We sell a 2U uninterruptible power supply (UPS) that customers install in their own four-post 19-inch racks. We need a mounting rail kit to ship with each unit.

1. **The UPS.** The case is 438 mm wide, 86 mm high and 440 mm deep. It slides in from the front and rests on the rails. Its ears cover only the upper of its two rack units and are screwed there, so the holes there must stay free.
2. **The rack.** EIA-310, with 9.5 mm square holes in columns 465.1 mm apart. In each 44.45 mm unit the holes sit at 6.35, 22.25 and 38.1 mm. The opening is 450 mm wide.
3. **Rack depth.** One kit must fit any clear distance from 530 to 630 mm between the front and rear mounting flanges.
4. **Height.** The UPS must not rise above its two units. Under load, no part of the kit may hang more than 1 mm below their lower line.
5. **Load.** Rated for 60 kg at any rack depth, with no permanent set.
6. **Clumsy loading.** A crooked case may push one rail outward with 250 N. The case must not drop off, and must still slide in afterwards.
7. **Fitting.** One person, with one screwdriver. The length is set by hand, without tools, with less than 20 N. A rail must keep its length while it is held up in any position.
8. **Rough handling.** A rail must not come apart under a 300 N pull.
9. **Mass.** 1.7 kg at most for the kit with its screws, as it travels in the UPS carton.
10. **Environment.** Dry, indoor equipment rooms.
11. **Volume.** 30,000 kits a year.

# The design

**What the rack leaves me**

The rated 60 kg puts 294 N on each rail. The deepest setting is the worst, because the rail spans furthest and its two halves overlap least.

Height is tight. Two units measure 88.9 mm and the case takes 86, so whatever lies under the case has 2.9 mm. A rail 42.6 mm high, centred on the outer two holes of the lower unit, starts 0.9 mm above the unit line. With a 1.6 mm ledge the case stands at 2.5 mm and its top at 88.5 mm. The rail's top is at 43.5 mm, below the upper unit's holes.

**Two rails that telescope, not a tray**

A tray that joins the two rails would guide the case well. But 443 x 440 mm of 1.6 mm sheet weighs 2.4 kg, already over the limit. Two separate rails leave out the middle.

For the length, two sections bolted through a slot would be simple, but the installer would have to tighten them inside the rack. I let one section slide captive in the other. Once both ends are screwed to the posts, the posts hold the length and no lock is needed.

**All the weight on the front section**

If both sections had ledges, the case would cross a step. So only the front section has one. It is 465 mm long and reaches past the 440 mm case.

The ledge is 22.4 mm wide, which the sideways push settles. The webs stand 443.1 mm apart, leaving 5.1 mm in all beside the case. If one rail bows out 8.5 mm, my estimate for a push all at mid-span, the case can move 13.6 mm off the other web and still has 8.8 mm of ledge under it. The webs also lie inside the 450 mm opening, so the case does not catch on a post.

**Guiding the rear section without a third piece**

The rear section is a flat bar on the outer face of the front web. It needs a floor, a roof and an outer wall. The front section's bottom edge is already spent on the ledge, which turns inward. A separate channel would add a piece and a joint to each rail.

Instead, five hooks 30 mm long are folded outward from windows in the web. The ledge's bend carries their roots up with it, so their undersides sit at 6.4 mm rather than level with the ledge. This limits the sliding part of the rear section to 32.7 mm in depth. The top edge turns outward as a lip, and from 335 mm back it curls down round the bar as a top hook.

The bar's long edges are hemmed outward, 12 mm deep. The hems stiffen it and give it round running edges. Play is 0.15 mm on each side.

**How far it may open**

Shut, the rail is 480 mm long, which leaves 50 mm for manoeuvring it into the shallowest rack. Travel is 220 mm, to 700 mm. At that length the full lower hem still covers the last 10 mm of the third hook, and the two hooks behind it. Much more travel would lose the third hook.

At 700 mm, with the ends taken as pinned and the load spread along the ledge:

- The rear post carries 294 x 247.5 / 700 = 104 N.
- The third hook pushes up on the bar with 104 x 235 / 212 = 115 N, and the top hook pushes down with the sum, 219 N.
- The front section bends most at the third window, with about 31 N·m. The web above the window and the lip have a section modulus of about 180 mm³, which gives about 175 MPa.
- The bar sees 104 x 235 = 24 N·m at the end of the front section. A plain strip of the bar's depth has 1.6 x 32.7² / 6 = 285 mm³, and the hems add to that, so it stays below 90 MPa.

**Sheet and steel**

All four sections are galvanised steel S280GD+Z, 1.6 mm thick. Sheet of 2.0 mm would take the kit from 1.5 to 1.9 kg. With 1.2 mm the ledge would droop 2.4 times as far, since bending goes with the cube of thickness, and it would use up the 1 mm allowed below the unit. The grade guarantees a yield of 280 MPa; DX51D, which stands for it in the program, guarantees none. The zinc is finish enough for a dry room.

**Stops and a spring cut from the same sheet**

A tooth on the upper hem meets a finger of the top hook, edge to edge, at 220 mm of travel. They cross on at least 2.5 mm², so at 280 MPa they hold about 700 N. The push tab at the bar's nose reaches out past the top hook's leg, so it is a second catch. When the rail shuts, a shoulder on the tail meets the end of the top hook.

A tongue 55 mm long and 8 mm wide, cut in the bar, presses on the front web with about 10 N. The hooks react with the same force. At a friction coefficient of 0.3 the rail holds 2 x 0.3 x 10 = 6 N, while the heavier section weighs about 4 N. The windows end at 20.5 mm, the tongue's lower edge, so it rides on unbroken web.

**Threads in the flanges**

Loose nuts would need a second hand behind the post. Each flange therefore has two M6 threads 31.75 mm apart. Plain 1.6 mm sheet is too thin for M6, so the holes are extruded into collars: 1.6 + 1.5 mm, less a 0.5 mm rounded mouth, leaves 2.6 turns.

**Making the sections**

At 30,000 of each hand a year, every section pays for a progressive die. The dies ask for one thickness throughout, inside radii of one thickness, and long bends that run out on a slant, which avoids notches in the web. The hems stay open so that the zinc does not craze.

A closed top hook would trap the die's steel, so the front section leaves its die with that hook flat. A press closes it round the bar after assembly and sets the play.

The only bought parts are eight M6 rack screws with centring washers, bagged loose.

**Order of assembly**

1. Lay the rear section in a fixture.
2. Slide the front section on from the front, with the lower hem running along the hooks. A 6 mm ramp at the nose lifts the hem into each one.
3. With the rail shut, close the top hook in the press.
4. Slide the rail from stop to stop, then box the pair with its screws.

**Check against the brief**

1. *UPS fit:* met. There is 5.1 mm beside the case, and the upper unit's holes are free. The flange does cover the lower unit's middle hole, so no cage nut fits there.
2. *Rack:* met, with both flanges on the standard hole pattern.
3. *Depth 530 to 630 mm:* met, 480 to 700 mm.
4. *Height:* the case top is met at nominal sizes, by only 0.4 mm, and that relies on the centring washers, as a bare M6 screw can shift 1.75 mm in a 9.5 mm hole; a taller case will not fit. The sag is to be tested. I estimate that the ledge's edge drops 1.75 mm at 60 kg, which is 0.8 mm below the line.
5. *60 kg without set:* to be tested. The sums above stay below 280 MPa at 60 kg, but I estimate 270 MPa beside the front collars, the tightest spot in the rail.
6. *Sideways push:* to be tested. I estimate a 6 mm bow at 250 N, with local yielding that leaves 0.4 mm of set, or 8.5 mm and 0.7 mm if the push is all at mid-span. The case still fits, but the rail does not come back fully. I accept that rather than add weight.
7. *Fitting:* one screwdriver, met. The sliding force, estimated at 6 to 12 N, and the hold in the hand are to be tested, as both depend on the zinc's friction.
8. *300 N pull:* to be tested; about 700 N by the sum above.
9. *Mass:* met, about 1.5 kg for the rails and 0.05 kg for the screws.
10. *Environment:* met by the zinc coat; cut edges are bare, which a dry room allows.
11. *Volume:* met by four progressive dies and a closing press.

design.py (build123d, millimetres) builds the pieces and their assembly, and ends with product, the parts list, where each made piece names the folder of its shop programs. Its other words: bodies: what moves as one, the first standing still; joints: a tree, each at 0 in the pose drawn; holds_by: the pair that keeps a setting, or hand, or load; stops: copies that meet at the end of a range; order: each copy with the way it comes from, and how far; show: about six seconds of the product at work; stands: false if it is held, hung or bolted down; mounted: what a wall, door or bench holds; set: formed after fitting; carries: the load of its use; yearly: how many are made in a year; spec: the ratings, loads, sizes and flows of such a product; tolerances: datums, sizes and fits that matter, by piece.

FILE: design.py
"""Telescoping support rails for a UPS in a four-post 19-inch rack.

The pieces are drawn for the right rail: x outward from the web's inner face, y back from the front post, z up.
"""
from math import pi

from build123d import *


# Sheet
T = 1.6
R = 1.6  # inside bend radius
K = 0.38  # place of the neutral fibre, as a share of T
BEND = R + T  # outside bend radius
ALLOWANCE = pi / 2 * (R + K * T)  # flat length of a right-angle bend
RELIEF = 2  # width of the slots beside a hook or tongue
RUN_OUT = 6  # long bends end on a slant of this length, which leaves no notch in the web
CORNER, SMALL_CORNER = 2.5, 1.5

CLOSED, WIDTH, HEIGHT = 480, 41.4, 42.6
TRAVEL = 220
PLAY = 0.15  # on each side of the rear section, sized by the press that closes the top hook
GAP = 1.5
RATED_KG = 60  # on the pair, at any length out to the stop
SIDE_PUSH = 250  # newtons along one web; at full length the rail bows 6 and comes back to within 0.4

# Flanges, to EIA-310 (19-inch rack): the outer two holes of one unit, tapped M6; the die stamps L or R between the front ones
FLANGE, FLANGE_HEIGHT = 19, 41.6
HOLE_X, HOLE_PITCH, THREAD = 11, 31.75, 6  # hole columns 465.1 apart leave 443.1 between the webs, for cases to 440
HOLE_Z = [(HEIGHT - HOLE_PITCH) / 2, (HEIGHT + HOLE_PITCH) / 2]
TAPER_Y = 8  # from here the web's edges taper to where ledge and lip begin
COLLAR, MOUTH = 1.5, 0.5  # extruded and roll-tapped: 2.6 full turns, for screws tightened to 3 N m

# Front section
FRONT_LENGTH = 465
LEDGE, LEDGE_Y = WIDTH - FLANGE, 30
LIP, LIP_Y = 11, 70
HOOK_LENGTH, HOOK_HEIGHT, WINDOW_Z = 30, 6.5, 20.5
HOOK_FIRST, HOOK_PITCH, HOOK_COUNT, END_HOOK = 84, 82, 4, 432
HOOK_Y = [HOOK_FIRST + n * HOOK_PITCH for n in range(HOOK_COUNT)] + [END_HOOK]
# The ledge's bend takes the hooks along, so they turn out one thickness above it, not level with the ledge
HOOK_ROOT = BEND + T
HOOK_Z = HOOK_ROOT + R  # underside of their floors
TOP_HOOK_Y, TOP_HOOK_Z = 335, 32
LIP_END = TOP_HOOK_Y - 2 * RUN_OUT - RELIEF

# Rear section
HEM_WIDTH, HEM_DEPTH = 2 * BEND, 12
LEAD_IN = 6  # ramp on the lower hem, which lifts it into each hook as the rail shuts
REAR_X = T + PLAY
REAR_LOW, REAR_HIGH = HOOK_Z + T + PLAY, HEIGHT - T - PLAY
REAR_MIDDLE = (REAR_LOW + REAR_HIGH) / 2
TAB_Y, TAB_TIP, TAB_LOW, TAB_TOP = 22, 14.5, 29, 37  # push tab at the nose; it cannot pass the top hook
REAR_Y = TAB_Y + BEND + T
# The lower hem ends first, so the tail has its full depth where the upper hem ends
TAIL_Y, TAIL_RADIUS = END_HOOK + HOOK_LENGTH / 2, 8
LOWER_HEM_END, UPPER_HEM_END = (y - CORNER - RUN_OUT for y in (TAIL_Y, FRONT_LENGTH))
# A tongue between the hems presses on the front web with 10 N, so the rail keeps its length in the hand
TONGUE_Y, TONGUE_LENGTH, TONGUE_WIDTH = 45, 55, 8
TONGUE_FREE = 1.2  # degrees that it is bent further than it sits

# Where the two sections meet
HEM_X, HEM_EDGE = REAR_X + BEND, REAR_HIGH - HEM_DEPTH  # axis of the hems, and the edge of the upper one
CURL = BEND + PLAY  # inside radius of the top hook, which is closed round the upper hem
HOOK_X = HEM_X + CURL  # inner face of all hooks' legs
# As stamped, the top hook lies flat: where its curl ends, its edge, and where its finger turns down
CURL_X = HEM_X + pi / 2 * (CURL + T / 2)
OPEN_X, FINGER_X = (CURL_X + REAR_HIGH - BEND - z for z in (TOP_HOOK_Z, HEM_EDGE))
# Stop: a finger of the top hook reaches under the upper hem, where a tooth strikes it edge to edge
FINGER_Y, FINGER_REACH = FRONT_LENGTH - 15, 4.5
TOOTH_Y, TOOTH_LENGTH, TOOTH_DEPTH = FINGER_Y - TRAVEL, 12, 4

BACK = (0, 1, 0)


def across(y):
    """The plane of the rail's cross-section at y; it faces the front."""
    return Plane.XZ.offset(-y)


def folded(plane, *corners, radius=R):
    """A section of folded sheet, from the corners of its middle line."""
    with BuildSketch(plane) as section:
        with BuildLine():
            FilletPolyline(*corners, radius=radius + T / 2)
        trace(line_width=T)
    return section.sketch


def run_out(length, radius=R):
    """A bend from +x round to -z, whose blank is cut on a slant: it grows from nothing at y = -length to a quarter turn at 0."""
    outside = radius + T
    with BuildPart() as bend:
        with BuildSketch(across(0), mode=Mode.PRIVATE) as quarter:
            Rectangle(outside + T, outside + T, align=Align.MAX)
        with BuildSketch(across(0)):
            Circle(outside)
            Circle(radius, mode=Mode.SUBTRACT)
            Rectangle(outside, outside, align=(Align.MIN, Align.MAX), mode=Mode.INTERSECT)
        extrude(amount=length)
        add(Solid.extrude_linear_with_rotation(quarter.sketch.face(), (0, 0, 0), (0, -length, 0), 90), mode=Mode.SUBTRACT)
    return bend.part


def post_flange(web_x, height):
    """The end of a web, turned outward and tapped for two rack screws; y = 0 bears on the post."""
    web = web_x + T / 2
    with BuildPart() as flange:
        extrude(folded(Plane.XY.offset(HEIGHT / 2), (web, TAPER_Y), (web, T / 2), (FLANGE, T / 2)), height / 2, both=True)
        fillet(flange.edges().filter_by(Axis.Y).group_by(Axis.X)[-1], CORNER)
        holes = Locations(*[(HOLE_X, z) for z in HOLE_Z]).locations
        with BuildSketch(across(T)), Locations(holes):
            Circle((THREAD + T) / 2)
        extrude(amount=-COLLAR)
        with Locations(across(0)), Locations(holes):
            Hole(THREAD / 2)
        fillet(flange.faces().sort_by(Axis.Y)[0].inner_wires().edges(), MOUTH)
    return flange.part


def make_right_front_section(closed=True):
    web, roof, leg = T / 2, HEIGHT - T / 2, HOOK_X + T / 2
    low, high = (HEIGHT - FLANGE_HEIGHT) / 2, (HEIGHT + FLANGE_HEIGHT) / 2
    top = Plane.XY.offset(HEIGHT)
    with BuildPart() as front:
        # Front flange and web
        add(post_flange(0, FLANGE_HEIGHT))
        with BuildSketch(Plane.YZ):
            Polygon((TAPER_Y, low), (LEDGE_Y - RUN_OUT, BEND), (FRONT_LENGTH, BEND), (FRONT_LENGTH, HEIGHT - BEND),
                    (LIP_Y - RUN_OUT, HEIGHT - BEND), (TAPER_Y, high), align=None)
        extrude(amount=T)

        # Ledge, on which the UPS rests
        extrude(folded(across(LEDGE_Y), (-LEDGE, T / 2), (web, T / 2), (web, HOOK_ROOT)), FRONT_LENGTH - LEDGE_Y, BACK)
        fillet(front.edges().filter_by(Axis.Z).group_by(Axis.X)[0], CORNER)
        with Locations((-R, LEDGE_Y, BEND)):
            add(run_out(RUN_OUT))

        # Lip, cut back on a slant ahead of the top hook
        extrude(folded(across(LIP_Y), (web, HEIGHT / 2), (web, roof), (HEM_X, roof)), FRONT_LENGTH - LIP_Y, BACK)
        with Locations((BEND, LIP_Y, HEIGHT - BEND)):
            add(run_out(RUN_OUT), rotation=(0, 180, 0))
        with BuildSketch(top) as lip:
            Polygon((HEM_X, LIP_Y), (LIP, LIP_Y), (LIP, LIP_END), (HEM_X, LIP_END + RUN_OUT), align=None)
            fillet(lip.vertices().group_by(Axis.X)[-1], SMALL_CORNER)
        extrude(amount=-T)

        # Top hook and its finger: closed once the rear section lies under it, or flat as stamped
        if closed:
            extrude(folded(across(TOP_HOOK_Y), (BEND, roof), (leg, roof), (leg, TOP_HOOK_Z), radius=CURL), FRONT_LENGTH - TOP_HOOK_Y, BACK)
            fillet(front.edges(Select.LAST).filter_by(Axis.X).group_by(Axis.Z)[0].sort_by(Axis.Y)[0], SMALL_CORNER)
            with Locations((HEM_X, TOP_HOOK_Y, REAR_HIGH - BEND)):
                add(run_out(RUN_OUT, CURL), rotation=(0, -90, 0))
            turn = HEM_EDGE - R - T / 2
            finger = (leg, TOP_HOOK_Z), (leg, turn), (HOOK_X - FINGER_REACH, turn)
        else:
            with BuildSketch(top) as flat:
                Polygon((HEM_X, TOP_HOOK_Y - RUN_OUT), (CURL_X, TOP_HOOK_Y), (OPEN_X, TOP_HOOK_Y), (OPEN_X, FRONT_LENGTH),
                        (HEM_X, FRONT_LENGTH), align=None)
                fillet(flat.vertices().sort_by_distance((OPEN_X, TOP_HOOK_Y))[0], SMALL_CORNER)
            extrude(amount=-T)
            turn = FINGER_X + R + T / 2
            finger = (OPEN_X, roof), (turn, roof), (turn, HEIGHT - T - FINGER_REACH)
        extrude(folded(across(FINGER_Y), *finger), FRONT_LENGTH - FINGER_Y, BACK)

        # Windows, whose end slots run round the corner into the ledge
        with BuildSketch(Plane.YZ), Locations(*[(y, WINDOW_Z) for y in HOOK_Y]):
            Rectangle(HOOK_LENGTH + RELIEF, WINDOW_Z - HOOK_ROOT, align=(Align.CENTER, Align.MAX))
            with Locations((0, -WINDOW_Z)), GridLocations(HOOK_LENGTH + RELIEF, 0, 2, 1):
                SlotOverall(2 * WINDOW_Z, RELIEF, rotation=90)
        extrude(amount=R, both=True, mode=Mode.SUBTRACT)
        with BuildSketch(), Locations(*[(-R, y) for y in HOOK_Y]), GridLocations(0, HOOK_LENGTH + RELIEF, 1, 2):
            Circle(RELIEF / 2)
        extrude(amount=T, mode=Mode.SUBTRACT)

        # Bottom hooks, folded out of the windows
        floor, tip = HOOK_Z + T / 2, HOOK_Z + HOOK_HEIGHT
        for y in HOOK_Y:
            extrude(folded(across(y), (web, BEND), (web, floor), (leg, floor), (leg, tip)), HOOK_LENGTH / 2, both=True)
        fillet(front.edges().filter_by(Axis.X).filter_by_position(Axis.Z, tip - 0.1, tip + 0.1), SMALL_CORNER)
    return front.part


def make_right_rear_section():
    low, high = REAR_LOW + BEND, REAR_HIGH - BEND
    web, inner = REAR_X + T / 2, Plane.YZ.offset(REAR_X)
    with BuildPart() as rear:
        # Web, and its tail, whose shoulder meets the top hook as the rail shuts
        with BuildSketch(inner) as side:
            Polygon((REAR_Y, low), (TAIL_Y, low), (FRONT_LENGTH, 0), (CLOSED - TAPER_Y, 0), (CLOSED - TAPER_Y, HEIGHT),
                    (FRONT_LENGTH, HEIGHT), (FRONT_LENGTH, high), (REAR_Y, high), align=None)
            for corner, radius in (((TAIL_Y, low), TAIL_RADIUS), ((FRONT_LENGTH, high), CORNER), ((FRONT_LENGTH, HEIGHT), SMALL_CORNER)):
                fillet(side.vertices().sort_by_distance(corner)[0], radius)
        extrude(amount=T)
        add(post_flange(REAR_X, HEIGHT).mirror(across(CLOSED / 2)))

        # Hems, both turned outward
        with BuildSketch(across(0), mode=Mode.PRIVATE) as hem:
            Circle(BEND)
            Circle(R, mode=Mode.SUBTRACT)
            Rectangle(HEM_WIDTH, BEND, align=(Align.CENTER, Align.MIN), mode=Mode.SUBTRACT)
            with Locations((R, 0)):
                Rectangle(T, HEM_DEPTH - BEND, align=Align.MIN)
        extrude(Pos(HEM_X, REAR_Y + LEAD_IN, low) * hem.sketch, LOWER_HEM_END - REAR_Y - LEAD_IN, BACK)
        extrude(Pos(HEM_X, REAR_Y, high) * hem.sketch.mirror(Plane.XY), UPPER_HEM_END - REAR_Y, BACK)
        hem_end = run_out(RUN_OUT).rotate(Axis.Z, 180)
        add([Pos(HEM_X, LOWER_HEM_END, low) * hem_end, Pos(HEM_X, UPPER_HEM_END, high) * hem_end.mirror(Plane.XY)])

        # Lead-in: the lower hem grows through one quarter turn, then the other
        ramp = Pos(HEM_X, REAR_Y + LEAD_IN / 2, low) * run_out(LEAD_IN / 2).mirror(Plane.YZ)
        add([ramp, Pos(0, LEAD_IN / 2, 0) * ramp.rotate(Axis((HEM_X, 0, low), BACK), -90)])
        extrude(ramp.faces().sort_by(Axis.Y)[-1], LEAD_IN / 2, BACK)

        # Stop tooth, on the edge of the upper hem
        with Locations((HEM_X + R, TOOTH_Y, HEM_EDGE)):
            Box(T, TOOTH_LENGTH, TOOTH_DEPTH, align=(Align.MIN, Align.MAX, Align.MAX))
        fillet(rear.edges(Select.LAST).filter_by(Axis.X), T / 2)

        # Push tab
        tab = (web, REAR_Y), (web, TAB_Y + T / 2), (TAB_TIP, TAB_Y + T / 2)
        extrude(folded(Plane.XY.offset(TAB_LOW), *tab), TAB_TOP - TAB_LOW, (0, 0, 1))
        fillet(rear.edges().filter_by(Axis.Y).filter_by_position(Axis.Y, TAB_Y, TAB_Y + T), SMALL_CORNER)

        # Friction tongue, in its window
        with BuildSketch(inner), Locations((TONGUE_Y, REAR_MIDDLE)):
            Rectangle(TONGUE_LENGTH + RELIEF, TONGUE_WIDTH + 2 * RELIEF, align=(Align.MIN, Align.CENTER))
            with GridLocations(0, TONGUE_WIDTH + RELIEF, 1, 2):
                Circle(RELIEF / 2)
        extrude(amount=T, mode=Mode.SUBTRACT)
        with BuildSketch(across(TONGUE_Y)), Locations((web, REAR_MIDDLE)):
            Rectangle(T, TONGUE_WIDTH)
        extrude(amount=TONGUE_LENGTH, dir=(-PLAY, TONGUE_LENGTH, 0))
        tip = TONGUE_Y + TONGUE_LENGTH
        fillet(rear.edges().filter_by(Axis.X).filter_by_position(Axis.Y, tip - 0.1, tip + 0.1), CORNER)
    return rear.part


def make_left_front_section(closed=True):
    return mirror(make_right_front_section(closed), Plane.YZ)


def make_left_rear_section():
    return mirror(make_right_rear_section(), Plane.YZ)


SIDES = {"Left": -1, "Right": 1}
RAIL_X = LEDGE + GAP / 2

if __name__ == "__main__":
    left, right = Location((-RAIL_X, 0, 0)), Location((RAIL_X, 0, 0))
    assembly = Compound(children=[
        left * make_left_front_section(),  # Left front section-1
        right * make_right_front_section(),  # Right front section-1
        left * make_left_rear_section(),  # Left rear section-1
        right * make_right_rear_section(),  # Right rear section-1
    ])

STEEL = {"material": "galvanised steel DX51D", "finish": "zinc steel"}
FRONTS = [f"{side} front section-1" for side in SIDES]
REARS = [f"{side} rear section-1" for side in SIDES]

product = {
    "name": "UPS rack mounting rail kit",
    "yearly": 30000,
    "pieces": {
        "Left front section": {"folder": "left_front_section", "set": True, **STEEL},
        "Right front section": {"folder": "right_front_section", "set": True, **STEEL},
        "Left rear section": {"folder": "left_rear_section", **STEEL},
        "Right rear section": {"folder": "right_rear_section", **STEEL},
    },
    # The two front sections are separate, and one body only through the rack
    "bodies": {"Fronts": FRONTS, "Left rear": REARS[:1], "Right rear": REARS[1:]},
    "joints": [
        {"name": f"{side} depth", "type": "slide", "on": "Fronts", "moves": f"{side} rear",
         "at": [hand * (RAIL_X + REAR_X), FRONT_LENGTH, HEIGHT / 2], "axis": [0, 1, 0], "range": [0, TRAVEL],
         "holds_by": [f"{side} rear section-1", f"{side} front section-1"]}
        for side, hand in SIDES.items()
    ],
    "stops": [
        {"joint": f"{side} depth", "at": at, "between": [rear, front]}
        for side, rear, front in zip(SIDES, REARS, FRONTS) for at in (0, TRAVEL)
    ],
    "order": [
        {"put": REARS},
        {"put": FRONTS, "from": [0, -1, 0], "travel": CLOSED},
    ],
    "show": [
        {"move": {"Left depth": TRAVEL}, "seconds": 1.75},
        {"move": {"Right depth": TRAVEL}, "seconds": 1.75},
        {"move": {"Left depth": 0, "Right depth": 0}, "seconds": 2.5},
    ],
    "stands": False,
    "mounted": FRONTS + REARS,  # each by two M6 rack screws with centring washers, which are bagged loose
    "carries": [{"on": FRONTS, "newtons": RATED_KG * 9.81}],  # spread along the two ledges
    # A section is measured from the face that bears on the post, and from its web
    "tolerances": {
        f"{side} {end} section": {"datums": [[hand * HOLE_X, post_y, HEIGHT / 2], [hand * web_x, CLOSED / 2, HEIGHT / 2]]}
        for side, hand in SIDES.items() for end, post_y, web_x in (("front", 0, 0), ("rear", CLOSED, REAR_X))
    },
    "spec": {
        "mates": [[copy, "rack 19 rail"] for copy in FRONTS + REARS],
        "size": [CLOSED, None, HEIGHT],
        "grams": 1440,
        "rated_kg": RATED_KG,
        "loads": [{"on": FRONTS[1], "newtons": SIDE_PUSH, "way": [1, 0, 0], "at": [RAIL_X, FRONT_LENGTH / 2, REAR_MIDDLE]}],
    },
}
